We service and upgrade optical cryostats, and we build the alignment gear that stays in them.
We need a cryogenic hexapod positioner: a small six-axis platform that aligns a lens, mirror or fibre head in the cold chamber.

1. Quantity: 20 a year.
2. It carries 0.5 kg, with the centre of mass up to 10 mm off the middle.
3. Travel is ±2.5 mm along and ±3.5° about each axis, one axis at a time from the middle pose. The pivot is the middle of the top face.
4. It moves in steps of 0.2 µm or finer, and holds its pose with the power off.
5. It works in vacuum, from room temperature to 4 K, without grease.
6. It puts at most 0.1 W into the cooler on average. Full vertical travel takes at most 4 minutes warm and 45 minutes cold.
7. Position is measured inside the device, past any play in the drive.
8. Without leads it stays within Ø80 × 75 mm in any pose, and under 350 g.
9. A light path of Ø13 mm runs through the middle.
10. The cold plate has three M2.5 threads on a Ø64.6 mm circle, at 120°.
11. Our loads take three M2 screws on Ø40 mm, and three on Ø25.6 mm turned by 60°. They have two 2 mm dowels: one 17 mm out, in line with an inner screw, and one opposite, 25 mm out.
12. The chamber has eight free six-way round nano ports (contacts to MIL-DTL-32139) and eight LC fibre ports (IEC 61754-20). The supply is 120 V peak at most.
13. A failed leg can be tested alone and replaced without rewiring the others.
14. Our shop does precision turning and milling. It has no wire erosion, and one fitter builds every unit.
15. Parts and labour should stay under €15,000 a unit.

---

**What a leg really has to push**

The load is only 4.9 N. Shared evenly by six legs it is under 1 N each, so friction, cold and room will decide more than weight does.

I first consider fixed legs on sliders round the base. At 45°, a leg that rises only 20 mm from a platform joint at radius 17.6 lands at radius 37.6. That leaves 2.4 mm inside Ø80 for a slide. Struts that change length stay inside. I put the lower balls 24.9 mm out and 7.9 mm to each side of three pads. The upper ones are 16.2 mm out and 7 mm to each side of three lobes. The balls are 47.6 mm apart, and each strut leans 13.4°.

Moving 2.5 mm up or down takes 2.4 mm of every strut. The same move sideways takes about 0.65 mm, and a tilt of 3.5° about 1.0 mm. A stroke of ±3 mm covers all three.

A centred load puts 4.9/(6 × cos 13.4°) = 0.84 N on each strut. Joint friction costs far more, because a steep strut has little leverage sideways. With a friction of 0.2 and the load 10 mm off centre, I estimate 7.2 N in the worst strut, and about 8.1 N at the ends of travel. I rate the strut at 8 N, with a peak of 10 N.

**A drive that holds when it is off**

A stepper with a gearhead is some 25 mm long, which is over half the strut, and its gears want grease. A piezo slider that grips a rod by friction would need 10/0.2 = 50 N of clamping to hold the peak. A fine thread holds by itself. M5 × 0.5 climbs at 0.5/(π × 4.7), or 1.9°, so any friction above 0.034 locks it.

So two piezo stacks rock a threaded spindle, and a bronze flywheel nut rides on it. The nut follows the slow flank of a sawtooth voltage. In the fast flank its inertia holds it back and the thread slips.

At full extension the thread carries 14.7 N from the return spring and 10 N of load. Slipping and climbing then take 24.7 × (0.2 × 2.34/0.87 + 0.5/6.28) = 15 N mm. I estimate 34 N mm from the blocked drive. A rock of 0.22 mrad gives 0.22/6283 × 0.5 mm = 17 nm of thread. Even 6 nm steps at 5 kHz make 0.03 mm/s.

The drive block is titanium grade 5. Aluminium would shrink more than twice as far on cooling and crush the ceramic stacks harder. With no wire erosion here, the slots that free the rocker are 1 mm wide and milled, and they leave 0.5 mm flexures. The stainless spindle is pressed into the rocker, so no screwed joint between them can work loose.

The nut carries a cap with a drilled ruby ball, which turns in a sapphire seat inside the rod. This keeps the nut's rotation out of the output. The return spring holds rod, ball and thread together with 10.3 to 14.7 N, so the strut can pull 10 N at any length if no spring measures weaker. A lug in a keyway stops the rod from turning.

At full extension the rod's shoulder meets the guide bush. At full retraction a pin in the nut meets a dog on the drive block flank on, so the thread can't jam. The fitter sets that pin in one of four holes on the assembled drive. The drive's thread needn't be timed, which saves money.

**Twelve balls without play**

Universal joints on pins need running clearance, and 10 µm of it would swamp a 0.2 µm step. I use a Ø3 ball stud between two cones, one in a titanium ring and one in a silver-plated bronze seat. A spring compressed by 1.2 mm presses the seat with 10.6 N. Under an overload the seat sinks 0.25 mm and stands on the floor of its bore.

**Light in, heat out**

An electrical read head of 50 mW in every strut would add 0.3 W, three times the allowance. The free LC ports suggest a fibre interferometer instead. A collimator on the foot points inward, 30° above square to the strut. A prism turns its beam up through the hollow spindle, cap, ball and jewel, and a ball lens in the rod sends it back. It therefore reads the rod itself, past thread and thrust ball.

Each strut has one Ø2 cable with three cores and a copper screen, which take four of a nano plug's six contacts. The screen also leads heat to the base. Cables loop down to clamps between the pads, and nothing live reaches the platform. The fibres run through the base's hollow underside, behind a sheet cover. They pass in and out through guides with open slots, so each one lifts out with its plug on.

**Metal and making**

The titanium pieces weigh about 0.2 kg. In steel they would weigh 7.9/4.5 times as much and break the mass limit. Grade 2 serves for the plates, rings and feet. The housings are grade 5, because a bush is pressed into a wall that is 0.65 mm thin at one place. Nuts, guide bushes and joint seats are phosphor bronze, and run against plated stainless 316.

At 20 units a year no mould or die pays. Almost everything that we don't buy is turned or milled from bar and plate; the cover is laser-cut and the springs are coiled. Six struts built from the same pieces, and twelve identical rings, seats and studs, keep set-ups few.

**One fitter's order of work**

Drive, rotor, rod and spring form a cartridge that slides into the housing from below. The leads are soldered to the stacks, and then the foot screws in and clamps the drive. Each strut is tested alone on its own two plugs. The struts are screwed to the upturned platform one by one, and the whole top is lowered onto the base, each lower ring over two pins.

To change a strut, the load comes off, and the unit leaves the cold plate. Cover and cable clamps come off, the fibres lift out of their guides, twelve base screws come out and the top lifts away. Two platform screws then free the strut.

**Check**

- Load: the worst strut needs an estimated 8.1 N, just over its rating but under its peak. To be tested. If the joints' dry film wears through and friction reaches 0.3, I estimate 10.6 N, which is over the peak. So the joints need a smaller ball, or a film on their titanium rings too, which are still bare.
- Travel: met one axis at a time, with at most 2.4 of 3 mm used. Mixed poses must be checked by the controller.
- Steps: I estimate that an 18 nm step of one strut moves the platform by 32 nm sideways at most, and of all six together by about 125 nm, of 200 allowed. To be tested.
- Holding without power: met at any thread friction above 0.034, though the discharging stacks can shift each strut by up to 17 nm.
- Vacuum and 4 K: no grease is used, and the housings are vented. To be tested.
- Heat: each strut is held to a mean of 12 mW, so six give 0.07 of 0.1 W. What the copper screens conduct from the ports comes on top: the ports' temperature has to be asked, and the sum done. To be tested.
- Time: 4.9 mm at 0.03 mm/s is 2.7 of 4 minutes warm. Cold, running 1 s in 12, it is 33 of 45 minutes. To be tested.
- Measurement past the drive's play: met, as the reflector sits in the rod.
- Size: met, about Ø72 over the collimators and 65 mm high, under 70 mm at the top of travel, against Ø80 × 75 mm.
- Mass: met by estimate, 270 to 290 g of 350 g.
- Light path: met, with Ø18.2 in the platform and Ø16 in the base. The platform carries its bore 2.5 mm to each side, so a beam fixed to the base needs at least 13 + 2 × 2.5 = 18 mm there. A Ø15 bore would leave it clear over Ø10 mm only at the ends of travel. The two upper rings of each lobe are turned as mirror images, 28° from the lobe's direction, which leaves 0.7 mm of wall between the bore and the recess of the nearest platform screw's head. With the right one at 18° it would be 0.3 mm.
- Cold plate, load pattern, ports and 120 V: met, with Ø2.7 holes on Ø64.6, M2 threads on Ø40 and Ø25.6, dowels 17 and 25 mm out, six of eight ports of each kind, and a sawtooth of 120 V peak.
- Strut exchange: met, but only with the unit off the cold plate, and with a spare whose foot is clocked for its place.
- Cost: not costed; parts and labour have to be priced against €15,000 before release. Repeated pieces, milled flexures and the untimed stop serve it.

Two weak spots remain. A push of about 9.4 N, by estimate, can lift a ball off its ring before the strut reaches its peak. The joint springs must press with over 10.6 × 10/9.4 = 11.3 N, which adds friction. Nickel plating may also be slightly magnetic, so I wouldn't place this beside a strong magnet. Whether the chamber has one is a question for the buyer.

design.py (build123d, millimetres) builds the pieces and their assembly, and ends with product, the parts list, where each made piece names the folder of its shop programs. Its other words: bodies: what moves as one, the first standing still; joins: how the copies of a body hold; joints: a tree, each at 0 in the pose drawn; stops: copies that meet at the end of a range; loops: pins that close a linkage; couples: gears, screws, belts and cables; springs: their two ends; cables: drawn only; order: each copy with the way it comes from, and how far; show: about six seconds of the product at work; stands: false if it is held, hung or bolted down; mounted: what a wall, door or bench holds; yearly: how many are made in a year; spec: the ratings, loads, sizes and flows of such a product; drives: what moves each axis; tools: tool points with their payload; tolerances: datums, sizes and fits that matter, by piece. Part 1 of 2:

FILE: design.py
"""Cryogenic six-axis hexapod: six piezo inertia struts between spring-preloaded ball joints."""

import math

from build123d import *


# ---------------------------------------------------------------- layout
HEIGHT = 65
PADS = (270, 30, 150)  # directions of the base's pads and of the platform's scallops
LOBES = (330, 90, 210)  # directions of the platform's lobes and of the gaps between the pads
LOWER_BALL = (24.9, 7.9)  # out along a pad, and to each side of it
UPPER_BALL = (16.2, 7)  # out along a lobe, and to each side of it
STROKE = 3  # of a strut, each way
# The rings' mouths limit the balls' swing, and a spin pin each strut's turn. The controller keeps every pose within these;
# it finds its home by running all six struts down together onto their dogs.
LOWER_SWING, UPPER_SWING = [-10, 10], [-16, 16]
# All struts are alike, but turned differently about their axes; -1 is the left one of a pad, +1 the right.
HOUSING_TURNS = (18, 125, 18, -3, 18, 138)
COLLAR_TURN = {-1: 23, 1: -7}
LOWER_RING_TURN = {-1: -109, 1: -34}  # from the pad's direction
UPPER_RING_TURN = {-1: 28, 1: 152}  # from the lobe's direction; mirrored, to keep the screw heads clear of the aperture
EDGE, LEAD_IN = 0.2, 0.3  # broken edges and lead-ins
SLIM = (0.1, LEAD_IN)  # depth and length of the lead-in at a press fit, or beside a narrow seating face

# Threads: diameter and pitch
M1_6, M2 = (1.6, 0.35), (2, 0.4)
# Titanium threads are put together with dry MoS2, against galling; the ball studs' threads stay clean, and are locked with epoxy.
FOOT_THREAD, COLLAR_THREAD, SPINDLE_THREAD = (12, 0.5), (6, 0.5), (5, 0.5)
M1_6_CLEAR, M2_CLEAR = 1.8, 2.2
M1_6_SINK, M2_SINK = 3.2, 4.3
PIN_D, PIN_L, PIN_SEAT = 1, 6, 1.05  # ISO 2338, bonded

# ---------------------------------------------------------------- base
BASE_D, BASE_BORE = 70, 16
PAD_H, DECK_H, SHELF_H = 9.3, 5, 2.2
PAD_SIDE = [(36, 18.3), (22.6, 15.6), (17, 12.5)]  # out, sideways
SHELF_FROM, SHELF_W, SHELF_CORNER = 29.7, 28.8, 1.6
MOUNT_R, MOUNT_D = 32.3, 2.7  # for M2.5 screws into the cold plate
HOLLOW_R, HOLLOW_W, HOLLOW_CORNER, HOLLOW_DEPTH = (10, 22, 31.5), 30.6, 3.2, 3.8  # under the base
COVER_Z, COVER_T, COVER_PLAY = 0.7, 0.5, 0.2  # shuts the fibres into the hollow
COVER_SCREW, COVER_BOSS, COVER_TAP_DEPTH = (20, 3.8), 4, 3.1
FIBRE_ENTRIES, NOTCH_D, NOTCH_FROM = [pad - 5 for pad in PADS], 3, 32.5
FIBRE_EXIT = 50
NOTCHES = [*FIBRE_ENTRIES, FIBRE_EXIT]
GUIDE_D, GUIDE_L, GUIDE_NOSE = 2.95, 2.5, 0.6
GUIDE_SLOT = 1  # open to the underside, so that each fibre is laid in and lifted out alone, with its plug on
FIBRE_RINGS = (13.5, 14.5, 12.5)  # where each pad's fibres run round the aperture, taped singly to the hollow's roof
CLAMP_AT, CLAMP_W, CLAMP_L, CLAMP_H = 27.5, 4.2, 23.2, 3.6
CLAMP_SCREW, CLAMP_WEB, CLAMP_GAP, CLAMP_GAP_L = 9.5, 1.9, 1.2, 15.6
CABLE_D, CABLE_SQUEEZE = 2, 0.2
STRUT_LANE = {-1: 3.5, 1: 6.5}  # of a left and a right strut's cable; the middle stays 5 wide for the mounting screw and its key
CABLE_LANES = sorted(way * lane for lane in STRUT_LANE.values() for way in (-1, 1))

# ---------------------------------------------------------------- platform
PLATFORM_D, PLATFORM_T, APERTURE, PLATFORM_EDGE = 53, 5, 18.2, 0.3
SCALLOP_R, SCALLOP_IN = 33, 20.2
PLATFORM_WEB = 2  # under the screw heads
INNER_TAPS_R, OUTER_TAPS_R = 12.8, 20
DOWEL_D, DOWEL_R, DOWEL_SLOT_FROM = 2, 17, 24.5
RELIEF_W, RELIEF_DEPTH = 4.6, 0.6

# ---------------------------------------------------------------- ball joint, z from the face it is screwed to
RING_L, RING_W, RING_H, RING_EDGE = 16, 11, 4, 0.5
RING_END_R, RING_OFFSET = 4.2, -0.6  # an oval, a little beside its ball
RING_SLOT_W, RING_SLOT_H = 8.3, 1.8
RING_SCREWS = [(-6, -1.5), (6, -1.5)]
RING_MOUTH, RING_SINK = 2.5, 5.8  # a 120 degree funnel in which the stud swings
RING_PILOT, PILOT_H, PILOT_BORE, PILOT_BORE_DEPTH = 9.56, 0.6, 9.6, 0.7  # centres the ring on the seat's bore
RING_PINS, RING_PIN_DEPTH = [(-5.5, 1.7), (5.5, 1.7)], 3.6  # clock and guide the ring before its spring bears
RING_PIN_HOLE, RING_PIN_SINK, RING_PIN_HOLE_DEPTH = 1.15, 1.5, 2.7
SPIN_HOLE_D, SPIN_HOLE_DEPTH, SPIN_HOLE_R = 2.4, 2.4, 3.85
SPIN_HOLES = (289, 214)  # for the spin pin of a left and of a right strut
BALL_D, BALL_Z, BALL_CONE, SEAT_CONE = 3, 2.2, 60, 90  # the ball lies between two cones, in ring and seat
STUD_POLE, STUD_NECK, STUD_COLLAR, STUD_SHOULDER, STUD_TIP = 1.38, 1.3, 2.4, 3.2, 6.2
STUD_RELIEF = (1.5, 1)  # diameter, width
SOCKET, SOCKET_DEPTH, SOCKET_PILOT_DEPTH = 0.9, 1.1, 1.4  # for a hex key
SEAT_BORE, SEAT_BORE_DEPTH = 6.4, 3.6
SEAT_D, SEAT_SUNK, SEAT_TOP, SEAT_BOSS, SEAT_VENT = 6.33, 3.35, 1.4, 5, 1.6
SEAT_FLANGE, SEAT_FLANGE_Z = 8, (0.7, 1.1)
SEAT_CUP, SEAT_CUP_Z = 4.4, 0.2
# 10.6 N on each ball, against a strut's peak of 10 N; under a hand the seat sinks 0.25 and stands on the bore's floor.
PRELOAD_D, PRELOAD_WIRE, PRELOAD_COILS, PRELOAD_FREE = 4.2, 0.6, 2.75, 5

# ---------------------------------------------------------------- foot, z from its shoulder
FOOT_AT, FOOT_D, FOOT_H, FOOT_EDGE = 10.2, 14, 5.5, 0.4
FOOT_BOSS = (4.6, 3.2)  # at its root and at its end
SPIGOT_L, SPIGOT_RELIEF, SPIGOT_BORE, FOOT_FLOOR = 3.1, (11.3, 0.8), 10.4, -0.8
FOOT_TAP_DEPTH, SPIN_PIN_X, SPIN_PIN_DEPTH = 3.6, -3.3, 2.7
PORT, PORT_ANGLE, PORT_D, PORT_DEPTH = (4.9, -4.1), 30, 1.2, 4.9  # where the beam enters the slanted face
PORT_SCREW, PORT_TAP_DEPTH = 3.5, 2.6
FOOT_CLAMP_CROWN, FOOT_CLAMP_LOBE, FOOT_CLAMP_T = 3.7, 2, 1
FOOT_CLAMP_BOSS, FOOT_CLAMP_FACET = (5.4, 4.6, 2.8), 1  # across, along, high; its corners are cut off
TOMMY_D, TOMMY_DEPTH, TOMMY_ANGLE, TOMMY_Z = 1.5, 2.5, 137, -2.7  # for the pin spanner that tightens the foot
COLLIMATOR_D, COLLIMATOR_SEAT, COLLIMATOR_L, COLLIMATOR_BEAD = 1.8, 1.85, 6.5, 2.8
PRISM_SIDE, PRISM_L, PRISM_GROOVE_L = 2, 2.4, 2.8

# ---------------------------------------------------------------- housing, z from its lower end
HOUSING_AT, HOUSING_L = 10.3, 28.7
BARREL_D, BARREL_L, SLEEVE_D, SLEEVE_EDGE = 14, 10.5, 15, 0.3
HOUSING_THREAD_L = 3.5
# Bores as (diameter, up to z): drive's seat, rod's guide, bush's seat, collar's room
HOUSING_BORES = [(11.5, 4.7), (10.4, 22.3), (11.5, 24.4), (13, HOUSING_L)]
HOUSING_LEAD_IN = (0.2, 0.6)  # depth and length, into the rod's guide
KEYWAY_W, KEYWAY_TO = 1.5, 5.65  # two along the guide: under the flat for the leads, opposite it for the lugs
LEAD_SLEEVE, LEAD_SLEEVE_WALL, LEAD_SLEEVE_Z = (0.36, 1.4), 0.04, (5, 22)  # shuts the leads off from rotor and spring
FLAT_X, FLAT_TO = 6.4, 21.7
WINDOW_W, WINDOW_H = 2.6, 2  # for a hook spanner
VENT_D, VENTS = 2, [(-148, 19), (155, 15)]  # angle from the flat, z

# ---------------------------------------------------------------- side plate, x across the flat, y along the strut
PLATE_Z, PLATE_T, PLATE_WEB, PLATE_CORNER, PLATE_PLAY = 17.1, 2, 1, 0.7, 0.1
PLATE_OUTLINE = [(0.2, 7.2), (-3, 5), (-4.4, 2.8), (-4.4, -0.8), (-2.8, -4.8), (4.4, -4.8), (4.4, 4.6)]
PLATE_SCREWS, PLATE_SCALLOP = [(-2.7, 1.85), (2.7, -1.85)], 4.1
GROOVE_END, GROOVE_ANGLE, GROOVE_L, GROOVE_Z = (0.5, 0.7), 225, 8, 0.4  # the cable's way
BOARD_AT, BOARD_SIZE, BOARD_T, BOARD_CORNER = (2.1, 3), 3, 0.4, 0.5
BOARD_PITCH, BOARD_ROW = 0.8, 0.58  # of its pads
BOARD_POCKET_X, BOARD_POCKET, BOARD_POCKET_DEPTH, BOARD_POCKET_CORNER = 1.75, (4.1, 3.4), 1.4, 0.8
LEAD_HOLE_AT, LEAD_HOLE_D = (-0.25, 3.9), 1.65  # beside the board, clear of the cable's grip
GROMMET_D, GROMMET_BORE, GROMMET_ROOM = 1.6, 1, 1.55
TAG_D, TAG_T, TAG_TAIL, TAG_TAIL_W, TAG_TURN, TAG_PINCH = 3.2, 0.3, 2.6, 1, 10, 0.02  # the earth tag, under the plate
PLATE_SCREW_L = 2.5  # ends short of the guide

# ---------------------------------------------------------------- inertia drive, z from the block's underside
DRIVE_D, DRIVE_H, DRIVE_BODY, DRIVE_BODY_H, BEAM_D = 11.46, 4.9, 10.2, 3.2, 1.2
STACK_W, STACK_L, STACK_H, STACK_X = 2, 5, 3, 2.5
HUB_R, CROSSBAR, SHANK_W = 2.6, (7.2, 4.4), 2  # the rocker: crossbar across and up to y
FLEXURE_T, TIE = 0.5, (-3.6, -0.9)
SLOT_W, SLOT_FLOOR = 1, 3.1  # milled, not wire-eroded
LEAD_WAY_ANGLE, LEAD_WAY_FROM = -55, 4.7  # a groove down the block's side, under the leads' keyway
HUB_D, HUB_H = 5, 1  # where the hub stands above the block's face
LUG_W, LUG_TO = 1.44, 5.58  # opposite the leads' groove, as high as the hub
DOG_ANGLE, DOG_R, DOG, DOG_H = -125, 4.2, (1, 1.2), 0.4
SPINDLE_L, SPINDLE_BORE, SPINDLE_SHANK, SPINDLE_SEAT, SPINDLE_PRESS = 8.4, 1.6, 2.35, (3.5, 2.4), 0.012
SPINDLE_FIT = ("H5", [0, 0.005])  # limits of the seat and of the shank, on their sizes as drawn

# ---------------------------------------------------------------- rotor, z from each piece's lower end
NUT_D, NUT_H, NUT_RELIEF, NUT_THREAD_TO = 10, 3.25, (5.6, 0.5), 2.25  # the relief clears the rocker's hub
DOG_HOLES, DOG_PIN_R, DOG_PIN_L, DOG_PIN_GAP = 4, 4.1, 3, 0.1  # the gap is to the block's face, at the stop
CAP_D, CAP_PRESS, CAP_BORE, CAP_BORE_DEPTH, CAP_TUBE_L = 6.4, 0.015, 5.3, 6.8, 7.5
CAP_HEAD, CAP_NECK, CAP_NECK_TO, CAP_L = 4.4, 2.4, 9.6, 10.8
BEAD_D, BEAD_SEAT, DRILL_POINT = 2, 2.05, 118  # thrust ball and reflector, each bonded into a drill's cone
PIVOT_BORE, THRUST_BALL_BORE = 1, 0.8  # the beam, 0.4 across, passes cap, ball and jewel
CUP_D, CUP_H, CUP_CONE, CUP_ABOVE_BALL = 3, 1, 110, 0.6

# ---------------------------------------------------------------- rod and its guide, z from each one's lower end
ROD_L, ROD_D, ROD_SHOULDER, ROD_CUP, ROD_STOP = 22.1, 6.46, 15.9, 8, 8.5
ROD_FLANGE, ROD_FLANGE_T, ROD_LAND_D, ROD_LANDS = 9.7, 1, 10.34, (55, 140)  # the lands miss screw holes and vents
NECK_D, NECK_END, NECK_CONE, ROD_RELIEF_W, ROD_TAP_DEPTH = 5.3, 4, 0.5, 0.8, 4.2
ROD_BORES, REFLECTOR_Z = [(6.8, 6.5), (5, 10.1), (3.05, 11.1)], 12.2  # cap's room, head's room, jewel's seat
CATCH_GAP, CATCH_SPOT_D = 0.3, 1.5  # a cross pin under the cap's head takes a pull that overcomes the spring
# The press still holds at 4 K, where bronze has shrunk 0.018 more than titanium; the bore is reamed after pressing.
BUSH_BORE, BUSH_L, BUSH_WEB, BUSH_PRESS = 6.5, 2.1, 0.9, 0.04
BUSH_FIT = ("JS6", "js6")  # limits of the seat and of the bush, on their sizes as drawn
COLLAR_D, COLLAR_H, COLLAR_FLATS, COLLAR_DISC, COLLAR_DISC_T = 11.3, 2.4, 10, 12.2, 0.8
# 10.3 to 14.7 N, so that a strut pulls its peak of 10 N at any length; it also takes up the thread's play.
# Its wire works between 530 and 750 MPa, which it bears for millions of strokes; at full extension it is 0.9 short of solid.
SPRING_D, SPRING_WIRE, SPRING_COILS, SPRING_FREE = 10, 0.8, 6.25, 27.5

# ---------------------------------------------------------------- harness
FIBRE_D, LEAD_D, CORE_D, SCREEN_D = 0.25, 0.2, 0.3, 0.6
FLOOR_RINGS = (49, 51.5)  # where the cables from the front clamps lie, on their way to the back
# Each strut ends in two plugs of its own, so that it is tested and changed alone.
DRIVE_PLUG_AT, DRIVE_PLUG_D, DRIVE_PLUG_PITCH = (64, -3.5), 4, 4.2
CONTACT_R, CONTACT_STEP, POTTING_L = 0.9, 60, 3  # the drive plug's ring of six contacts, behind its potting cup
FIBRE_PLUG_AT, FIBRE_PLUG_W, FIBRE_PLUG_PITCH = (66, -9), 4.5, 4.7


UPRIGHT = (Align.CENTER, Align.CENTER, Align.MIN)
HANGING = (Align.CENTER, Align.CENTER, Align.MAX)


def polar(radius, angle, z=0.0):
    return Vector(radius * math.cos(math.radians(angle)), radius * math.sin(math.radians(angle)), z)


def placed(frame, *point):
    """A point of that frame, in the frame around it."""
    return (frame * Pos(*point)).position


# ---------------------------------------------------------------- where the joints and struts stand
PLATFORM_Z = HEIGHT - PLATFORM_T
STRUTS = [(pad, side) for pad in PADS for side in (-1, 1)]
LOWER_RINGS = [
    Rot(0, 0, pad) * Pos(LOWER_BALL[0], side * LOWER_BALL[1], PAD_H) * Rot(0, 0, LOWER_RING_TURN[side])
    for pad, side in STRUTS
]
UPPER_RINGS = [
    Rot(0, 0, pad + side * 60) * Pos(UPPER_BALL[0], -side * UPPER_BALL[1], PLATFORM_Z)
    * Rot(0, 0, UPPER_RING_TURN[side]) * Rot(0, 180, 0)
    for pad, side in STRUTS
]
LOWER_BALLS = [placed(ring, 0, 0, BALL_Z) for ring in LOWER_RINGS]
UPPER_BALLS = [placed(ring, 0, 0, BALL_Z) for ring in UPPER_RINGS]
STRUT_L = (UPPER_BALLS[0] - LOWER_BALLS[0]).length
AXES = [(upper - lower).normalized() for lower, upper in zip(LOWER_BALLS, UPPER_BALLS)]


def plan(frames, points=((0, 0),)):
    """Where those points of each frame lie, seen from above."""
    return [tuple(placed(frame, x, y, 0))[:2] for frame in frames for x, y in points]


GAPS = [Rot(0, 0, lobe) for lobe in LOBES]
CLAMP_HOLES = plan(GAPS, [(CLAMP_AT, -CLAMP_SCREW), (CLAMP_AT, CLAMP_SCREW)])
MOUNT_HOLES = plan(GAPS, [(MOUNT_R, 0)])
LOAD_HOLES = plan(GAPS, [(OUTER_TAPS_R, 0)]) + plan([Rot(0, 0, pad) for pad in PADS], [(INNER_TAPS_R, 0)])
COVER_HOLES = plan([Rot(0, 0, pad) for pad in PADS], [COVER_SCREW])
DOWEL_HOLE = tuple(polar(DOWEL_R, LOBES[0] - 180))[:2]

# Stations along a strut, from its lower ball
DRIVE_AT = FOOT_AT + SPIGOT_L - DRIVE_BODY_H
BUSH_AT = HOUSING_AT + HOUSING_BORES[1][1]
ROD_AT = STRUT_L - STUD_SHOULDER - ROD_L
CUP_Z = ROD_BORES[2][1] - CUP_H  # in the rod
CAP_AT = ROD_AT + CUP_Z - CUP_ABOVE_BALL - CAP_L
NUT_AT = CAP_AT - NUT_THREAD_TO
DOG_PIN_AT = DRIVE_AT + DRIVE_H + DOG_PIN_GAP + STROKE
CATCH_Y = (CAP_NECK + PIN_D) / 2 + CATCH_GAP
CATCH_Z = round(CAP_AT + CAP_NECK_TO - CATCH_GAP - PIN_D / 2 - ROD_AT, 2)  # in the rod
SPRING_FITTED = BUSH_AT + BUSH_L - BUSH_WEB - ROD_AT - ROD_FLANGE_T
PRELOAD_FITTED = SEAT_BORE_DEPTH + SEAT_CUP_Z
TURN_PER_MM = 360 / SPINDLE_THREAD[1]
HUB_TOP = DRIVE_H + HUB_H
LUG_ANGLE = LEAD_WAY_ANGLE + 180

FLAT = Plane((FLAT_X, 0, PLATE_Z), x_dir=(0, 1, 0), z_dir=(1, 0, 0))  # on the housing
FACET = Plane(  # on the foot
    (PORT[0], 0, PORT[1]), x_dir=(0, 1, 0),
    z_dir=(math.cos(math.radians(PORT_ANGLE)), 0, -math.sin(math.radians(PORT_ANGLE))),
)
# The prism's lower edge, on the foot: the beam meets the strut's axis in the middle of its silvered face.
PRISM_H = PRISM_SIDE * math.cos(math.radians(30))
PRISM_EDGE = (PRISM_SIDE / 4, PORT[1] + PORT[0] * math.tan(math.radians(PORT_ANGLE)) - PRISM_H / 2)
BEAD_APEX = BEAD_D / 2 / math.sin(math.radians(DRILL_POINT / 2))  # from a bead's centre to the tip of its seat
BEAD_SHOULDER = BEAD_APEX - BEAD_SEAT / 2 / math.tan(math.radians(DRILL_POINT / 2))
GROOVE_START = tuple(Vector(GROOVE_END) + polar(GROOVE_L, GROOVE_ANGLE))[:2]


# ---------------------------------------------------------------- turned outlines, as (radius, z)
def outer_step(radius, z_from, z_to, first=0.0, last=0.0):
    """A diameter from one height to another, with a chamfer, or a lead-in (depth, length), at its first and last edge."""
    (first, rise), (last, fall) = (edge if isinstance(edge, tuple) else (edge, edge) for edge in (first, last))
    start = [(radius - first, z_from), (radius, z_from + rise)] if first else [(radius, z_from)]
    end = [(radius, z_to - fall), (radius - last, z_to)] if last else [(radius, z_to)]
    return start + end


def inner_step(radius, z_from, z_to, first=0.0, last=0.0):
    """The same for a bore."""
    return [(2 * radius - r, z) for r, z in outer_step(radius, z_from, z_to, first, last)]


def stepped_bore(bores):
    """The wall of bores that follow one another from z = 0."""
    starts = [0] + [z for _, z in bores]
    return [point for (d, z), start in zip(bores, starts) for point in ((d / 2, start), (d / 2, z))]


FOOT_END = STUD_SHOULDER - FOOT_AT
FOOT_OUTSIDE = [
    (FOOT_BOSS[1] / 2, FOOT_END), (FOOT_BOSS[0] / 2, -FOOT_H),
    *outer_step(FOOT_D / 2, -FOOT_H, 0, FOOT_EDGE, EDGE),
    *outer_step(SPIGOT_RELIEF[0] / 2, 0, SPIGOT_RELIEF[1]),
    *outer_step(FOOT_THREAD[0] / 2, SPIGOT_RELIEF[1], SPIGOT_L, last=LEAD_IN),
]
HOUSING_OUTSIDE = [
    *outer_step(BARREL_D / 2, 0, BARREL_L, EDGE),
    *outer_step(SLEEVE_D / 2, BARREL_L, HOUSING_L, SLEEVE_EDGE, SLEEVE_EDGE),
]
HOUSING_INSIDE = [
    *inner_step(HOUSING_BORES[0][0] / 2, 0, HOUSING_BORES[0][1]),
    *inner_step(HOUSING_BORES[1][0] / 2, HOUSING_BORES[0][1], HOUSING_BORES[1][1], HOUSING_LEAD_IN),
    *inner_step(HOUSING_BORES[2][0] / 2, HOUSING_BORES[1][1], HOUSING_BORES[2][1], last=SLIM),
    *inner_step(HOUSING_BORES[3][0] / 2, HOUSING_BORES[2][1], HOUSING_L),
]
ROD_THREAD_LEAD = (COLLAR_THREAD[0] - NECK_D) / 2
ROD_THREAD_END = ROD_SHOULDER + COLLAR_H + ROD_THREAD_LEAD
ROD_OUTSIDE = [
    *outer_step(ROD_CUP / 2, 0, ROD_STOP, last=EDGE),
    *outer_step(ROD_D / 2, ROD_STOP, ROD_SHOULDER, last=SLIM),
    *outer_step(NECK_D / 2, ROD_SHOULDER, ROD_SHOULDER + ROD_RELIEF_W),
    *outer_step(COLLAR_THREAD[0] / 2, ROD_SHOULDER + ROD_RELIEF_W, ROD_THREAD_END, last=ROD_THREAD_LEAD),
    (NECK_D / 2, ROD_L - NECK_CONE), (NECK_END / 2, ROD_L),
]
ROD_INSIDE = [*stepped_bore([*ROD_BORES, (BEAD_SEAT, REFLECTOR_Z + BEAD_SHOULDER)]), (0, REFLECTOR_Z + BEAD_APEX)]
BUSH_OUTSIDE = outer_step((HOUSING_BORES[2][0] + BUSH_PRESS) / 2, 0, BUSH_L, SLIM)
BUSH_INSIDE = [
    *inner_step(HOUSING_BORES[1][0] / 2, 0, BUSH_L - BUSH_WEB),
    *inner_step(BUSH_BORE / 2, BUSH_L - BUSH_WEB, BUSH_L, LEAD_IN),
]
COLLAR_OUTSIDE = [
    *outer_step(COLLAR_DISC / 2, 0, COLLAR_DISC_T, last=EDGE),
    *outer_step(COLLAR_D / 2, COLLAR_DISC_T, COLLAR_H, last=LEAD_IN),
]
SEAT_OUTSIDE = [
    *outer_step(SEAT_D / 2, -SEAT_SUNK, SEAT_FLANGE_Z[0], EDGE),
    *outer_step(SEAT_FLANGE / 2, *SEAT_FLANGE_Z),
    *outer_step(SEAT_BOSS / 2, SEAT_FLANGE_Z[1], SEAT_TOP),
]
CONE_APEX = BALL_D / 2 / math.sin(math.radians(BALL_CONE / 2))  # from the ball's centre
CONE_SLOPE = math.tan(math.radians(BALL_CONE / 2))
SEAT_APEX = BALL_Z - BALL_D / 2 / math.sin(math.radians(SEAT_CONE / 2))  # of the seat's cone
DRIVE_OUTSIDE = [
    *outer_step(DRIVE_BODY / 2, 0, DRIVE_BODY_H, LEAD_IN),
    *outer_step(DRIVE_D / 2, DRIVE_BODY_H, DRIVE_H, last=SLIM),
    *outer_step(HUB_D / 2, DRIVE_H, HUB_TOP),
]
DRIVE_INSIDE = [
    *inner_step(BEAM_D / 2, 0, HUB_TOP - SPINDLE_SEAT[1]),
    *inner_step(SPINDLE_SEAT[0] / 2, HUB_TOP - SPINDLE_SEAT[1], HUB_TOP, last=SLIM),
]
SPINDLE_OUTSIDE = [
    *outer_step((SPINDLE_SEAT[0] + SPINDLE_PRESS) / 2, -SPINDLE_SHANK, 0, SLIM),
    *outer_step(SPINDLE_THREAD[0] / 2, 0, SPINDLE_L, last=LEAD_IN),
]
NUT_OUTSIDE = outer_step(NUT_D / 2, 0, NUT_H, last=EDGE / 2)
NUT_INSIDE = stepped_bore([NUT_RELIEF, (SPINDLE_THREAD[0], NUT_THREAD_TO), (CAP_D, NUT_H)])
CAP_OUTSIDE = [
    *outer_step((CAP_D + CAP_PRESS) / 2, 0, CAP_TUBE_L, SLIM, LEAD_IN),
    *outer_step(CAP_NECK / 2, CAP_TUBE_L, CAP_NECK_TO),
    *outer_step(CAP_HEAD / 2, CAP_NECK_TO, CAP_L, last=LEAD_IN),
]
CAP_INSIDE = [
    *stepped_bore([(CAP_BORE, CAP_BORE_DEPTH), (PIVOT_BORE, CAP_L - BEAD_APEX + PIVOT_BORE / 2 / math.tan(math.radians(DRILL_POINT / 2)))]),
    *inner_step(BEAD_SEAT / 2, CAP_L - BEAD_SHOULDER, CAP_L),
]
GUIDE_OUTSIDE = outer_step(GUIDE_D / 2, 0, GUIDE_L, last=GUIDE_NOSE)
STUD_R = BALL_D / 2
STUD_POLE_POINT = (math.sqrt(STUD_R**2 - STUD_POLE**2), -STUD_POLE)
STUD_FLARE = (STUD_COLLAR - STUD_NECK) / 2
STUD_SHANK = [
    (STUD_NECK / 2, math.sqrt(STUD_R**2 - (STUD_NECK / 2) ** 2)),
    *outer_step(STUD_COLLAR / 2, STUD_SHOULDER - EDGE - STUD_FLARE, STUD_SHOULDER, STUD_FLARE),
    *outer_step(STUD_RELIEF[0] / 2, STUD_SHOULDER, STUD_SHOULDER + STUD_RELIEF[1]),
    *outer_step(M2[0] / 2, STUD_SHOULDER + STUD_RELIEF[1], STUD_TIP, last=EDGE),
]


def half_section(outside, inside=None):
    """The section of a turned piece, solid to its axis unless it has an inside."""
    inside = inside or [(0, outside[0][1]), (0, outside[-1][1])]
    with BuildSketch(Plane.XZ) as section:
        Polygon(*outside, *reversed(inside), align=None)
    return section.sketch


# ---------------------------------------------------------------- milled outlines
def pads_outline():
    with BuildSketch() as pads:
        for pad in PADS:
            Polygon(*plan([Rot(0, 0, pad)], PAD_SIDE + [(x, -y) for x, y in reversed(PAD_SIDE)]), align=None)
    return pads.sketch


def shelves_outline():
    with BuildSketch() as shelves:
        with PolarLocations(SHELF_FROM, 3, LOBES[0]):
            RectangleRounded(BASE_D / 4, SHELF_W, SHELF_CORNER, align=(Align.MIN, Align.CENTER))
    return shelves.sketch


def hollow_outline():
    """A ring round the aperture, with a bay under each pad."""
    with BuildSketch() as hollow:
        with PolarLocations(0, 3, PADS[0]):
            Rectangle(BASE_D, HOLLOW_W, align=(Align.MIN, Align.CENTER))
        Circle(HOLLOW_R[2], mode=Mode.INTERSECT)
        Circle(HOLLOW_R[1])
        fillet(hollow.vertices().sort_by_distance((0, 0, 0))[-6:], HOLLOW_CORNER)
        Circle(HOLLOW_R[0], mode=Mode.SUBTRACT)
    return hollow.sketch


def cover_outline():
    with BuildSketch() as outline:
        add(hollow_outline())
        offset(amount=-COVER_PLAY)
        with Locations(*COVER_HOLES):
            Circle(M1_6_CLEAR / 2, mode=Mode.SUBTRACT)
    return outline.sketch


def platform_outline():
    with BuildSketch() as outline:
        Circle(PLATFORM_D / 2)
        with PolarLocations(SCALLOP_IN + SCALLOP_R, 3, PADS[0]):
            Circle(SCALLOP_R, mode=Mode.SUBTRACT)
    return outline.sketch


def ring_outline():
    """A four-centre oval."""
    end, rise = RING_L / 2 - RING_END_R, RING_W / 2 - RING_END_R
    meet = Vector(end, 0) + Vector(end, (end**2 - rise**2) / (2 * rise)).normalized() * RING_END_R
    with BuildSketch() as outline:
        with BuildLine():
            for way in (1, -1):
                x, y = way * meet.X, way * meet.Y
                ThreePointArc((x, RING_OFFSET - y), (way * RING_L / 2, RING_OFFSET), (x, RING_OFFSET + y))
                ThreePointArc((x, RING_OFFSET + y), (0, RING_OFFSET + way * RING_W / 2), (-x, RING_OFFSET + y))
        make_face()
    return outline.sketch


def plate_outline(play=0.0):
    with BuildSketch() as outline:
        Polygon(*PLATE_OUTLINE, align=None)
        fillet(outline.vertices(), PLATE_CORNER)
        if play:
            offset(amount=play)
    return outline.sketch


def scallops_outline():
    """Room for the side plate's screw heads, open to its edges."""
    with BuildSketch() as scallops:
        for x, y in PLATE_SCREWS:
            with Locations((x, y)):
                SlotCenterPoint((x / 2, 0), (0, 0), PLATE_SCALLOP)
    return scallops.sketch


def foot_clamp_outline():
    """A crown that runs out into a round lobe at each screw."""
    rise = FOOT_CLAMP_CROWN - FOOT_CLAMP_LOBE
    drop = (PORT_SCREW**2 - rise**2) / (2 * rise)
    meet = Vector(PORT_SCREW, 0) + Vector(PORT_SCREW, drop).normalized() * FOOT_CLAMP_LOBE
    with BuildSketch() as outline:
        SlotCenterToCenter(2 * PORT_SCREW, 2 * FOOT_CLAMP_LOBE)
        with BuildLine():
            ThreePointArc((meet.X, meet.Y), (0, FOOT_CLAMP_CROWN), (-meet.X, meet.Y))
            Line((-meet.X, meet.Y), (meet.X, meet.Y))
        make_face()
        Polygon((meet.X, meet.Y), (-meet.X, meet.Y), (-PORT_SCREW, 0), (PORT_SCREW, 0), align=None)
    return outline.sketch


def foot_boss_outline():
    with BuildSketch() as outline:
        with Locations((0, -FOOT_CLAMP_LOBE)):
            Rectangle(*FOOT_CLAMP_BOSS[:2], align=(Align.CENTER, Align.MIN))
        chamfer(outline.vertices(), FOOT_CLAMP_FACET)
        with Locations((-PORT_SCREW, 0), (PORT_SCREW, 0)):
            Circle(M1_6_SINK / 2, mode=Mode.SUBTRACT)
    return outline.sketch


def board_pocket_outline():
    with BuildSketch() as pocket:
        with Locations((BOARD_POCKET_X, BOARD_AT[1])):
            RectangleRounded(*BOARD_POCKET, BOARD_POCKET_CORNER)
        SlotCenterPoint((BOARD_AT[0] / 2, LEAD_HOLE_AT[1]), LEAD_HOLE_AT, GROMMET_ROOM)
    return pocket.sketch


def tag_outline(play=0.0):
    """About its screw, with the tail toward the terminal board."""
    with BuildSketch() as outline:
        Circle(TAG_D / 2 + play)
        SlotCenterPoint(polar(TAG_TAIL / 2, TAG_TURN), polar(TAG_TAIL, TAG_TURN), TAG_TAIL_W + 2 * play)
    return outline.sketch


def tag_recess_outline():
    """Room for the earth tag under the side plate, open to its edge."""
    with BuildSketch() as recess:
        add(tag_outline(PLATE_PLAY / 2))
        SlotCenterPoint((-TAG_D / 4, 0), (0, 0), TAG_D + PLATE_PLAY)
    return Pos(*PLATE_SCREWS[0]) * recess.sketch


def channels_outline():
    """The drive block from below: a channel for each stack, a slot on each side of the tie, and the crossbar's outline."""
    with BuildSketch() as channels:
        with Locations((SHANK_W / 2, 0)):
            RectangleRounded(DRIVE_BODY, STACK_L, SLOT_W / 2, align=(Align.MIN, Align.CENTER))
        with Locations(((FLEXURE_T + SLOT_W) / 2, sum(TIE) / 2)):
            SlotOverall(TIE[1] - TIE[0], SLOT_W, rotation=90)
        with Locations((CROSSBAR[0] / 2, 0)):
            Rectangle(DRIVE_BODY / 2, DRIVE_BODY * 0.75, align=(Align.MIN, Align.MIN))
        mirror(about=Plane.YZ)
        with Locations((0, CROSSBAR[1])):
            Rectangle(DRIVE_BODY, DRIVE_BODY / 4, align=(Align.CENTER, Align.MIN))
    return channels.sketch


def rocker_slots():
    """The middle lines of the two slots that free hub and crossbar from the ring, and leave two spokes."""
    y, radii = (FLEXURE_T + SLOT_W) / 2, (HUB_R + SLOT_W / 2, (SPIGOT_BORE - SLOT_W) / 2)
    inner, outer = (math.sqrt(radius**2 - y**2) for radius in radii)
    lines = []
    for way, end, bend, radius in ((-1, outer, inner, radii[0]), (1, inner, outer, radii[1])):
        with BuildLine() as line:
            Line((end, way * y), (bend, way * y))
            ThreePointArc((bend, way * y), (0, way * radius), (-bend, way * y))
            Line((-bend, way * y), (-end, way * y))
        lines.append(line.wire())
    return lines


def rocker_slots_outline():
    with BuildSketch() as slots:
        for line in rocker_slots():
            add(Face(line.offset_2d(SLOT_W / 2)))
    return slots.sketch


def dog_outline():
    """The drive block's dog; its flank lies on a radius."""
    with BuildSketch() as dog:
        with Locations(Rot(0, 0, DOG_ANGLE) * Pos(DOG_R, -DOG[1] / 2)):
            Rectangle(*DOG)
    return dog.sketch


def lead_way_outline():
    with BuildSketch() as way:
        with Locations(Rot(0, 0, LEAD_WAY_ANGLE) * Pos(LEAD_WAY_FROM, 0)):
            RectangleRounded(DRIVE_D / 4, KEYWAY_W, SLOT_W / 2, align=(Align.MIN, Align.CENTER))
    return way.sketch


def flange_outline():
    """The rod's flange: two lands that slide in the housing, and a lug that runs in its keyway."""
    with BuildSketch() as flange:
        for way in (1, -1):
            corners = [tuple(polar(ROD_LAND_D, way * angle))[:2] for angle in ROD_LANDS]
            Polygon((0, 0), *corners[::way], align=None)
        Circle(ROD_LAND_D / 2, mode=Mode.INTERSECT)
        Circle(ROD_FLANGE / 2)
        Rectangle(LUG_TO, LUG_W, align=(Align.MAX, Align.CENTER))
        fillet(flange.vertices().filter_by(lambda corner: abs(corner.X + ROD_FLANGE / 2) < EDGE), SLOT_W / 2)
    return flange.sketch


def cable_groove(z):
    """One of the two round grooves between which the side plate and the housing squeeze the cable, in the plate's frame."""
    with BuildPart() as groove:
        with Locations(Pos(*GROOVE_END, z) * Rot(0, 0, GROOVE_ANGLE) * Rot(0, 90, 0)):
            Cylinder(CABLE_D / 2, GROOVE_L, align=UPRIGHT)
            Sphere(CABLE_D / 2)
    return groove.part


def joint_bore():
    """In base and platform: the recess for a ring's pilot and the bore for its seat, each with a lead-in."""
    with BuildPart() as bore:
        revolve(half_section([
            (SEAT_BORE / 2, -SEAT_BORE_DEPTH), (SEAT_BORE / 2, -PILOT_BORE_DEPTH - LEAD_IN), (SEAT_BORE / 2 + LEAD_IN, -PILOT_BORE_DEPTH),
            (PILOT_BORE / 2, -PILOT_BORE_DEPTH), (PILOT_BORE / 2, -EDGE / 2), (PILOT_BORE / 2 + EDGE / 2, 0),
        ]), Axis.Z)
    return bore.part


def hex_socket():
    """A broached socket, with room for the chips beyond it."""
    with BuildPart() as socket:
        with BuildSketch():
            RegularPolygon(SOCKET / 2, 6, major_radius=False)
        extrude(amount=SOCKET_DEPTH)
        with Locations((0, 0, SOCKET_DEPTH)):
            Cylinder(SOCKET / 2, SOCKET_PILOT_DEPTH - SOCKET_DEPTH, align=UPRIGHT)
    return socket.part


# ---------------------------------------------------------------- base and platform
def make_base():
    with BuildPart() as base:
        Cylinder(BASE_D / 2, DECK_H, align=UPRIGHT)
        extrude(pads_outline(), PAD_H, dir=(0, 0, 1))
        Cylinder(BASE_D / 2, PAD_H, align=UPRIGHT, mode=Mode.INTERSECT)
        chamfer(base.edges().group_by(Axis.Z)[-1], EDGE)
        chamfer(base.edges().group_by(Axis.Z)[0], EDGE)
        extrude(Pos(0, 0, SHELF_H) * shelves_outline(), DECK_H - SHELF_H, mode=Mode.SUBTRACT)
        Hole(BASE_BORE / 2)
        with Locations(*MOUNT_HOLES):
            Hole(MOUNT_D / 2)
        with Locations(*CLAMP_HOLES):
            Hole(M1_6[0] / 2)
        with Locations(*LOWER_RINGS):
            add(joint_bore(), mode=Mode.SUBTRACT)
        with Locations(*plan(LOWER_RINGS, RING_SCREWS)):
            Hole(M2_CLEAR / 2)
        with Locations(*[(x, y, PAD_H) for x, y in plan(LOWER_RINGS, RING_PINS)]):
            Cylinder(PIN_SEAT / 2, RING_PIN_DEPTH, align=HANGING, mode=Mode.SUBTRACT)
        # the fibres enter at a notch in each pad, gather in the hollow underside, and leave at the back
        extrude(hollow_outline(), HOLLOW_DEPTH, dir=(0, 0, 1), mode=Mode.SUBTRACT)
        with Locations(*[(x, y, COVER_Z + COVER_T) for x, y in COVER_HOLES]):
            Cylinder(COVER_BOSS / 2, HOLLOW_DEPTH - COVER_Z - COVER_T, align=UPRIGHT)
            Cylinder(M1_6[0] / 2, COVER_TAP_DEPTH, align=UPRIGHT, mode=Mode.SUBTRACT)
        with Locations(*[Rot(0, 0, angle) * Pos(NOTCH_FROM, 0) for angle in NOTCHES]):
            Box(BASE_D / 8, NOTCH_D, NOTCH_D / 2, align=UPRIGHT, mode=Mode.SUBTRACT)
            with Locations((0, 0, NOTCH_D / 2)):
                Cylinder(NOTCH_D / 2, BASE_D / 8, rotation=(0, 90, 0), mode=Mode.SUBTRACT)
    return base.part


def make_cover():
    with BuildPart() as cover:
        extrude(cover_outline(), COVER_T, dir=(0, 0, 1))
    return cover.part


def make_platform():
    with BuildPart() as platform:
        extrude(platform_outline(), PLATFORM_T)
        Hole(APERTURE / 2)
        chamfer(platform.edges().group_by(Axis.Z)[-1], PLATFORM_EDGE)
        chamfer(platform.edges().group_by(Axis.Z)[0], EDGE)
        with Locations(*[(x, y, PLATFORM_T) for x, y in plan(UPPER_RINGS, RING_SCREWS)]):
            CounterBoreHole(M2_CLEAR / 2, M2_SINK / 2, PLATFORM_T - PLATFORM_WEB)
        with Locations(*[Pos(x, y) * Rot(180, 0, 0) for x, y in plan(UPPER_RINGS)]):
            add(joint_bore(), mode=Mode.SUBTRACT)
        with Locations(*plan(UPPER_RINGS, RING_PINS)):
            Cylinder(PIN_SEAT / 2, RING_PIN_DEPTH, align=UPRIGHT, mode=Mode.SUBTRACT)
        # the load is screwed on with M2 and located by two 2 mm dowels, one in a hole and one in a slot
        with Locations(*LOAD_HOLES):
            Hole(M2[0] / 2)
        with Locations(DOWEL_HOLE):
            Hole(DOWEL_D / 2)
        with BuildSketch():
            SlotCenterPoint(polar(PLATFORM_D / 2, LOBES[0]), polar(DOWEL_SLOT_FROM, LOBES[0]), DOWEL_D)
        extrude(amount=PLATFORM_T, mode=Mode.SUBTRACT)
        with PolarLocations(PLATFORM_D / 4, 3, PADS[0]):
            Box(PLATFORM_D / 2, RELIEF_W, RELIEF_DEPTH, align=UPRIGHT, mode=Mode.SUBTRACT)
    return platform.part


def make_cable_clamp():
    with BuildPart() as clamp:
        Box(CLAMP_W, CLAMP_L, CLAMP_H, align=UPRIGHT)
        chamfer(clamp.edges().group_by(Axis.Z)[-1], EDGE)
        Box(CLAMP_W, CLAMP_GAP_L, CLAMP_GAP, align=UPRIGHT, mode=Mode.SUBTRACT)
        with Locations(*[(0, lane, CABLE_D / 2 - CABLE_SQUEEZE) for lane in CABLE_LANES]):
            Cylinder(CABLE_D / 2, CLAMP_W, rotation=(0, 90, 0), mode=Mode.SUBTRACT)
        with Locations((0, -CLAMP_SCREW, CLAMP_H), (0, CLAMP_SCREW, CLAMP_H)):
            CounterBoreHole(M1_6_CLEAR / 2, M1_6_SINK / 2, CLAMP_H - CLAMP_WEB)
    return clamp.part


def make_fibre_guide():
    with BuildPart() as guide:
        revolve(half_section(GUIDE_OUTSIDE), Axis.Z)
        with BuildSketch():
            SlotCenterPoint((GUIDE_D / 2, 0), (0, 0), GUIDE_SLOT)
        extrude(amount=GUIDE_L, mode=Mode.SUBTRACT)
    return guide.part


# ---------------------------------------------------------------- ball joint
def make_joint_ring():
    with BuildPart() as ring:
        extrude(ring_outline(), RING_H, dir=(0, 0, 1))
        chamfer(ring.edges().group_by(Axis.Z)[-1], RING_EDGE)
        Cylinder(RING_PILOT / 2, PILOT_H, align=HANGING)
        chamfer(ring.edges().group_by(Axis.Z)[0], EDGE)
        with Locations((0, 0, RING_SLOT_H)):
            Box(RING_SLOT_W, RING_L, RING_H, align=HANGING, mode=Mode.SUBTRACT)
            cone = BALL_Z + CONE_APEX - RING_SLOT_H
            Cone(cone * CONE_SLOPE, 0, cone, align=UPRIGHT, mode=Mode.SUBTRACT)
        with Locations(*[polar(SPIN_HOLE_R, angle, RING_H) for angle in SPIN_HOLES]):
            Cylinder(SPIN_HOLE_D / 2, SPIN_HOLE_DEPTH, align=HANGING, mode=Mode.SUBTRACT)
        with Locations((0, 0, RING_H)):
            CounterSinkHole(RING_MOUTH / 2, RING_SINK / 2, counter_sink_angle=120)
        with Locations(*RING_SCREWS):
            Hole(M2[0] / 2)
        with Locations(*[Pos(x, y) * Rot(180, 0, 0) for x, y in RING_PINS]):
            CounterSinkHole(RING_PIN_HOLE / 2, RING_PIN_SINK / 2, RING_PIN_HOLE_DEPTH, BALL_CONE)
    return ring.part


def make_joint_seat():
    """A plunger that presses the ball into the ring."""
    with BuildPart() as seat:
        revolve(half_section(SEAT_OUTSIDE), Axis.Z)
        with Locations((0, 0, SEAT_CUP_Z)):
            Cylinder(SEAT_CUP / 2, SEAT_SUNK + SEAT_CUP_Z, align=HANGING, mode=Mode.SUBTRACT)
        with Locations((0, 0, SEAT_TOP)):
            CounterSinkHole(SEAT_VENT / 2, (SEAT_TOP - SEAT_APEX) * math.tan(math.radians(SEAT_CONE / 2)), counter_sink_angle=SEAT_CONE)
    return seat.part


def make_joint_spring():
    with BuildPart() as spring:
        Cylinder(PRELOAD_D / 2, PRELOAD_FITTED, align=UPRIGHT)
        Hole(PRELOAD_D / 2 - PRELOAD_WIRE)
    return spring.part


def make_ball_stud():
    with BuildPart() as stud:
        with BuildSketch(Plane.XZ):
            with BuildLine():
                ThreePointArc(STUD_POLE_POINT, (STUD_R, 0), STUD_SHANK[0])
                Polyline(*STUD_SHANK, (0, STUD_TIP), (0, -STUD_POLE), STUD_POLE_POINT)
            make_face()
        revolve(axis=Axis.Z)
        add(Pos(0, 0, -STUD_POLE) * hex_socket(), mode=Mode.SUBTRACT)
    return stud.part

# ---------------------------------------------------------------- strut body
def make_foot():
    with BuildPart() as foot:
        revolve(half_section(FOOT_OUTSIDE), Axis.Z)
        with Locations((0, 0, FOOT_END)):
            Cylinder(M2[0] / 2, FOOT_TAP_DEPTH, align=UPRIGHT, mode=Mode.SUBTRACT)
        with Locations((SPIN_PIN_X, 0, -FOOT_H)):
            Cylinder(PIN_SEAT / 2, SPIN_PIN_DEPTH, align=UPRIGHT, mode=Mode.SUBTRACT)
        with Locations((0, 0, FOOT_FLOOR)):
            Cylinder(SPIGOT_BORE / 2, SPIGOT_L - FOOT_FLOOR, align=UPRIGHT, mode=Mode.SUBTRACT)
        with Locations(Rot(0, 0, TOMMY_ANGLE) * Pos(FOOT_D / 2, 0, TOMMY_Z) * Rot(0, 90, 0)):
            Cylinder(TOMMY_D / 2, TOMMY_DEPTH, align=HANGING, mode=Mode.SUBTRACT)
        # a vee groove seats and aims the prism
        deep = FOOT_FLOOR - PRISM_EDGE[1]
        half = deep * PRISM_SIDE / 2 / PRISM_H
        with BuildSketch(Plane.XZ):
            with Locations(PRISM_EDGE):
                Polygon((0, 0), (half, deep), (-half, deep), align=None)
        extrude(amount=PRISM_GROOVE_L / 2, both=True, mode=Mode.SUBTRACT)
        with Locations(*[(PRISM_EDGE[0], way * PRISM_GROOVE_L / 2, PRISM_EDGE[1]) for way in (-1, 1)]):
            Cone(0, half, deep, align=UPRIGHT, mode=Mode.SUBTRACT)
        split(bisect_by=FACET, keep=Keep.BOTTOM)
        with Locations(FACET):
            Cylinder(PORT_D / 2, PORT_DEPTH, align=HANGING, mode=Mode.SUBTRACT)
            with Locations((-PORT_SCREW, 0), (PORT_SCREW, 0)):
                Cylinder(M1_6[0] / 2, PORT_TAP_DEPTH, align=HANGING, mode=Mode.SUBTRACT)
    return foot.part


def make_foot_clamp():
    with BuildPart() as clamp:
        extrude(foot_clamp_outline(), FOOT_CLAMP_T, dir=(0, 0, 1))
        extrude(foot_boss_outline(), FOOT_CLAMP_BOSS[2])
        chamfer(clamp.edges().group_by(Axis.Z)[-1], EDGE)
        Hole(COLLIMATOR_SEAT / 2)
        with Locations((-PORT_SCREW, 0), (PORT_SCREW, 0)):
            Hole(M1_6_CLEAR / 2)
    return clamp.part


def make_housing():
    """Lower barrel and upper sleeve in one piece; one flat runs along both."""
    with BuildPart() as housing:
        revolve(half_section(HOUSING_OUTSIDE, HOUSING_INSIDE), Axis.Z)
        Cylinder(FOOT_THREAD[0] / 2, HOUSING_THREAD_L, align=UPRIGHT, mode=Mode.SUBTRACT)
        with Locations((FLAT_X, 0, 0)):
            Box(SLEEVE_D, SLEEVE_D, FLAT_TO, align=(Align.MIN, Align.CENTER, Align.MIN), mode=Mode.SUBTRACT)
        extrude(FLAT * plate_outline(PLATE_PLAY), PLATE_T, dir=FLAT.z_dir, mode=Mode.SUBTRACT)
        Box(2 * KEYWAY_TO, KEYWAY_W, HOUSING_L, align=UPRIGHT, mode=Mode.SUBTRACT)
        with BuildSketch(FLAT):
            with Locations(LEAD_HOLE_AT):
                Circle(LEAD_HOLE_D / 2)
            with Locations(*PLATE_SCREWS):
                Circle(M2[0] / 2)
        extrude(amount=-FLAT_X + 3, mode=Mode.SUBTRACT)
        add(FLAT * cable_groove(GROOVE_Z + CABLE_SQUEEZE), mode=Mode.SUBTRACT)
        Box(WINDOW_W, SLEEVE_D, WINDOW_H, align=UPRIGHT, mode=Mode.SUBTRACT)
        with Locations(*[Pos(0, 0, z) * Rot(0, 0, angle) * Rot(0, 90, 0) for angle, z in VENTS]):
            Cylinder(VENT_D / 2, SLEEVE_D, align=UPRIGHT, mode=Mode.SUBTRACT)
    return housing.part


def make_side_plate():
    with BuildPart() as plate:
        extrude(plate_outline(), PLATE_T, dir=(0, 0, 1))
        chamfer(plate.edges().group_by(Axis.Z)[-1], EDGE)
        extrude(Pos(0, 0, PLATE_WEB) * scallops_outline(), PLATE_T, dir=(0, 0, 1), mode=Mode.SUBTRACT)
        with Locations(*PLATE_SCREWS):
            Hole(M2_CLEAR / 2)
        add(cable_groove(GROOVE_Z), mode=Mode.SUBTRACT)
        extrude(board_pocket_outline(), BOARD_POCKET_DEPTH, dir=(0, 0, 1), mode=Mode.SUBTRACT)
        extrude(tag_recess_outline(), TAG_T - TAG_PINCH, dir=(0, 0, 1), mode=Mode.SUBTRACT)
    return plate.part


def make_terminal_board():
    with BuildPart() as board:
        with BuildSketch():
            RectangleRounded(BOARD_SIZE, BOARD_SIZE, BOARD_CORNER)
        extrude(amount=BOARD_T)
    return board.part


# ---------------------------------------------------------------- inertia drive
def make_drive_block():
    """A clamped ring with a stiff wall, and a rocker that hangs in it on two spokes and a tie; the stacks turn the rocker.

    Each stack is ground 0.005 longer than its channel and slid in while a wedge stretches the tie, which preloads it
    with 9 MPa warm and 25 MPa cold, against 4 MPa in work. It is bonded flush with the underside, on a flat plate
    and against a shim.
    """
    with BuildPart() as block:
        revolve(half_section(DRIVE_OUTSIDE, DRIVE_INSIDE), Axis.Z)
        extrude(channels_outline(), DRIVE_BODY_H, dir=(0, 0, 1), mode=Mode.SUBTRACT)
        extrude(Pos(0, 0, SLOT_FLOOR) * rocker_slots_outline(), DRIVE_H - SLOT_FLOOR, dir=(0, 0, 1), mode=Mode.SUBTRACT)
        extrude(lead_way_outline(), DRIVE_H, dir=(0, 0, 1), mode=Mode.SUBTRACT)
        with BuildSketch(Plane(polar(SPIGOT_BORE / 2, LUG_ANGLE, DRIVE_H), x_dir=polar(1, LUG_ANGLE + 90), z_dir=polar(1, LUG_ANGLE))) as lug:
            Rectangle(LUG_W, HUB_H, align=(Align.CENTER, Align.MIN))
            chamfer(lug.vertices().group_by(Axis.Y)[-1], LEAD_IN)
        extrude(amount=LUG_TO - SPIGOT_BORE / 2)
        extrude(Pos(0, 0, DRIVE_H) * dog_outline(), DOG_H, dir=(0, 0, 1))
    return block.part


def make_spindle():
    """Hollow for the beam; it is ground to suit its own block's seat, pressed in at any angle, and stands square on its shoulder.

    The press puts 280 MPa of hoop stress into the hub, and still holds 280 N mm at 4 K, against the drive's 34.
    """
    with BuildPart() as spindle:
        revolve(half_section(SPINDLE_OUTSIDE), Axis.Z)
        Hole(SPINDLE_BORE / 2)
    return spindle.part


def make_flywheel_nut():
    """The rotor: it follows the spindle's slow flank, and its inertia lets the thread slip in the fast one.

    The dog pin is set on the assembled drive, wherever the threads start: it goes into the first hole that reaches the
    block's dog past the stroke's end (0.125 past it at most), is pushed down onto a feeler there, and is bonded.
    """
    with BuildPart() as nut:
        revolve(half_section(NUT_OUTSIDE, NUT_INSIDE), Axis.Z)
        with PolarLocations(DOG_PIN_R, DOG_HOLES):
            Hole(PIN_SEAT / 2)
    return nut.part


def make_thrust_cap():
    """Reaches from the nut over the spindle's tip, with the thrust ball on top; it is hollow for the beam.

    Its wall bears only a light press, so it goes in wet with epoxy, down to the nut's shoulder.
    """
    with BuildPart() as cap:
        revolve(half_section(CAP_OUTSIDE, CAP_INSIDE), Axis.Z)
    return cap.part


# ---------------------------------------------------------------- rod and guide
def make_rod():
    """The strut's output: a guided spring flange below, the neck above, and the reflector inside, behind the jewel."""
    top, out = ROD_FLANGE_T, ROD_FLANGE_T - LEAD_IN
    with BuildPart() as rod:
        revolve(half_section(ROD_OUTSIDE), Axis.Z)
        extrude(flange_outline(), ROD_FLANGE_T, dir=(0, 0, 1))
        # lead-ins on the lands, on the lug's tip and on its flanks
        land, tip, flank = ([(at - LEAD_IN, top), (at + out, top), (at + out, 0)] for at in (ROD_LAND_D / 2, LUG_TO, LUG_W / 2))
        with BuildSketch(Plane.XZ.rotated((0, 0, -ROD_LANDS[1] - 10))):
            Polygon(*land, align=None)
        revolve(axis=Axis.Z, revolution_arc=2 * (ROD_LANDS[1] + 10), mode=Mode.SUBTRACT)
        with BuildSketch(Plane.XZ.rotated((0, 0, 180))):
            Polygon(*tip, align=None)
        extrude(amount=LUG_W, both=True, mode=Mode.SUBTRACT)
        with BuildSketch(Plane.YZ.offset(-ROD_FLANGE / 2)):
            Polygon(*flank, align=None)
            mirror(about=Plane.YZ)
        extrude(amount=LUG_TO - ROD_FLANGE / 2, dir=(-1, 0, 0), mode=Mode.SUBTRACT)
        revolve(half_section(ROD_INSIDE[:-1], [(0, 0), ROD_INSIDE[-1]]), Axis.Z, mode=Mode.SUBTRACT)
        with Locations((0, 0, ROD_L)):
            Cylinder(M2[0] / 2, ROD_TAP_DEPTH, align=HANGING, mode=Mode.SUBTRACT)
        with Locations(Pos(-PIN_L / 2, CATCH_Y, CATCH_Z) * Rot(0, -90, 0)):
            Cylinder(CATCH_SPOT_D / 2, ROD_CUP / 4, align=UPRIGHT, mode=Mode.SUBTRACT)
            Hole(PIN_SEAT / 2)
    return rod.part


def make_collar():
    with BuildPart() as collar:
        revolve(half_section(COLLAR_OUTSIDE), Axis.Z)
        Hole(COLLAR_THREAD[0] / 2)
        with Locations((0, 0, COLLAR_DISC_T)):
            with PolarLocations(COLLAR_FLATS / 2, 6):
                Box(COLLAR_D, COLLAR_D, COLLAR_H, align=(Align.MIN, Align.CENTER, Align.MIN), mode=Mode.SUBTRACT)
    return collar.part


def make_guide_bush():
    """A cup that guides the rod's stem, seats the return spring, and is the upper stop."""
    with BuildPart() as bush:
        revolve(half_section(BUSH_OUTSIDE, BUSH_INSIDE), Axis.Z)
    return bush.part


def make_return_spring():
    with BuildPart() as spring:
        Cylinder(SPRING_D / 2, SPRING_FITTED, align=UPRIGHT)
        Hole(SPRING_D / 2 - SPRING_WIRE)
    return spring.part


# ---------------------------------------------------------------- bought parts
def make_cap_screw(d, length):
    """ISO 4762."""
    head = {1.6: 3, 2: 3.8}[d]
    with BuildPart() as screw:
        Cylinder(head / 2, d, align=UPRIGHT)
        Cylinder(d / 2, length, align=HANGING)
        chamfer(screw.edges().group_by(Axis.Z)[-1] + screw.edges().group_by(Axis.Z)[0], d / 10)
        with BuildSketch(Plane.XY.offset(d)):
            RegularPolygon(0.75, 6, major_radius=False)
        extrude(amount=-d / 2, mode=Mode.SUBTRACT)
    return screw.part


def make_plate_screw():
    """M2, with the head of ISO 14580 and a six-lobe socket T6."""
    with BuildPart() as screw:
        Cylinder(1.9, 1.55, align=UPRIGHT)
        fillet(screw.edges().group_by(Axis.Z)[-1], 0.3)
        Cylinder(M2[0] / 2, PLATE_SCREW_L, align=HANGING)
        with BuildSketch(Plane.XY.offset(1.55)):
            Circle(0.88)
            with PolarLocations(0.95, 6):
                Circle(0.32, mode=Mode.SUBTRACT)
        extrude(amount=-0.8, mode=Mode.SUBTRACT)
    return screw.part


def make_cover_screw():
    """M1.6 x 3, with an ultra-low head."""
    with BuildPart() as screw:
        Cylinder(1.5, 0.5, align=UPRIGHT)
        Cylinder(M1_6[0] / 2, 3, align=HANGING)
        with BuildSketch(Plane.XY.offset(0.5)):
            RegularPolygon(0.45, 6, major_radius=False)
        extrude(amount=-0.8, mode=Mode.SUBTRACT)
    return screw.part


def make_pin(length=PIN_L):
    with BuildPart() as pin:
        Cylinder(PIN_D / 2, length, align=UPRIGHT)
        chamfer(pin.edges().filter_by(GeomType.CIRCLE), PIN_D / 10)
    return pin.part


def make_earth_tag():
    """Its teeth bite through the titanium's oxide; they are drawn flat."""
    with BuildPart() as tag:
        extrude(tag_outline(), TAG_T, dir=(0, 0, 1))
        Hole(M2_CLEAR / 2)
        with PolarLocations(M2_CLEAR / 2, 8):
            Hole(0.2)
    return tag.part


def make_lead_sleeve():
    """A flat sleeve, cut to length and punched for the grommet; z as in the housing."""
    thick, wide = LEAD_SLEEVE
    with BuildPart() as sleeve:
        with BuildSketch(Plane.XY.offset(LEAD_SLEEVE_Z[0])):
            RectangleRounded(thick, wide, thick / 3)
            offset(amount=-LEAD_SLEEVE_WALL, mode=Mode.SUBTRACT)
        extrude(amount=LEAD_SLEEVE_Z[1] - LEAD_SLEEVE_Z[0])
        with Locations(Pos(0, 0, PLATE_Z + LEAD_HOLE_AT[1]) * Rot(0, 90, 0)):
            Cylinder(GROMMET_BORE / 2, thick, align=UPRIGHT, mode=Mode.SUBTRACT)
    return sleeve.part


def make_lead_grommet():
    """A length of tube through the housing's wall."""
    with BuildPart() as grommet:
        Cylinder(GROMMET_D / 2, FLAT_X - KEYWAY_TO, align=HANGING)
        Hole(GROMMET_BORE / 2)
    return grommet.part


def make_piezo_stack():
    """Both electrodes wrap round to solder pads on its underside."""
    with BuildPart() as stack:
        Box(STACK_W, STACK_L, STACK_H, align=UPRIGHT)
    return stack.part


def make_reflector():
    """A cat's eye that sends the beam back however it is tipped."""
    with BuildPart() as reflector:
        Sphere(BEAD_D / 2)
    return reflector.part


def make_thrust_ball():
    """Drilled for the beam, and bonded on a gauge pin that lines it up with the cap's bore.

    Its crown is sputtered with MoS2, so that it turns freely on the sapphire in vacuum; the bonded half is bare.
    """
    with BuildPart() as ball:
        Sphere(BEAD_D / 2)
        Hole(THRUST_BALL_BORE / 2)
    return ball.part


def make_cup_jewel():
    """A ring seat: it centres the thrust ball without play, and keeps its turning out of the rod."""
    half = math.radians(CUP_CONE / 2)
    with BuildPart() as jewel:
        Cylinder(CUP_D / 2, CUP_H, align=UPRIGHT)
        with Locations(Rot(180, 0, 0)):
            CounterSinkHole(PIVOT_BORE / 2, (BEAD_D / 2 / math.sin(half) - CUP_ABOVE_BALL) * math.tan(half), counter_sink_angle=CUP_CONE)
    return jewel.part


def make_prism():
    """Equilateral: the beam enters square to one face, and the silvered second sends it up through the third."""
    with BuildPart() as prism:
        with BuildSketch(Plane.XZ):
            Polygon((0, 0), (PRISM_SIDE / 2, PRISM_H), (-PRISM_SIDE / 2, PRISM_H), align=None)
        extrude(amount=PRISM_L / 2, both=True)
    return prism.part
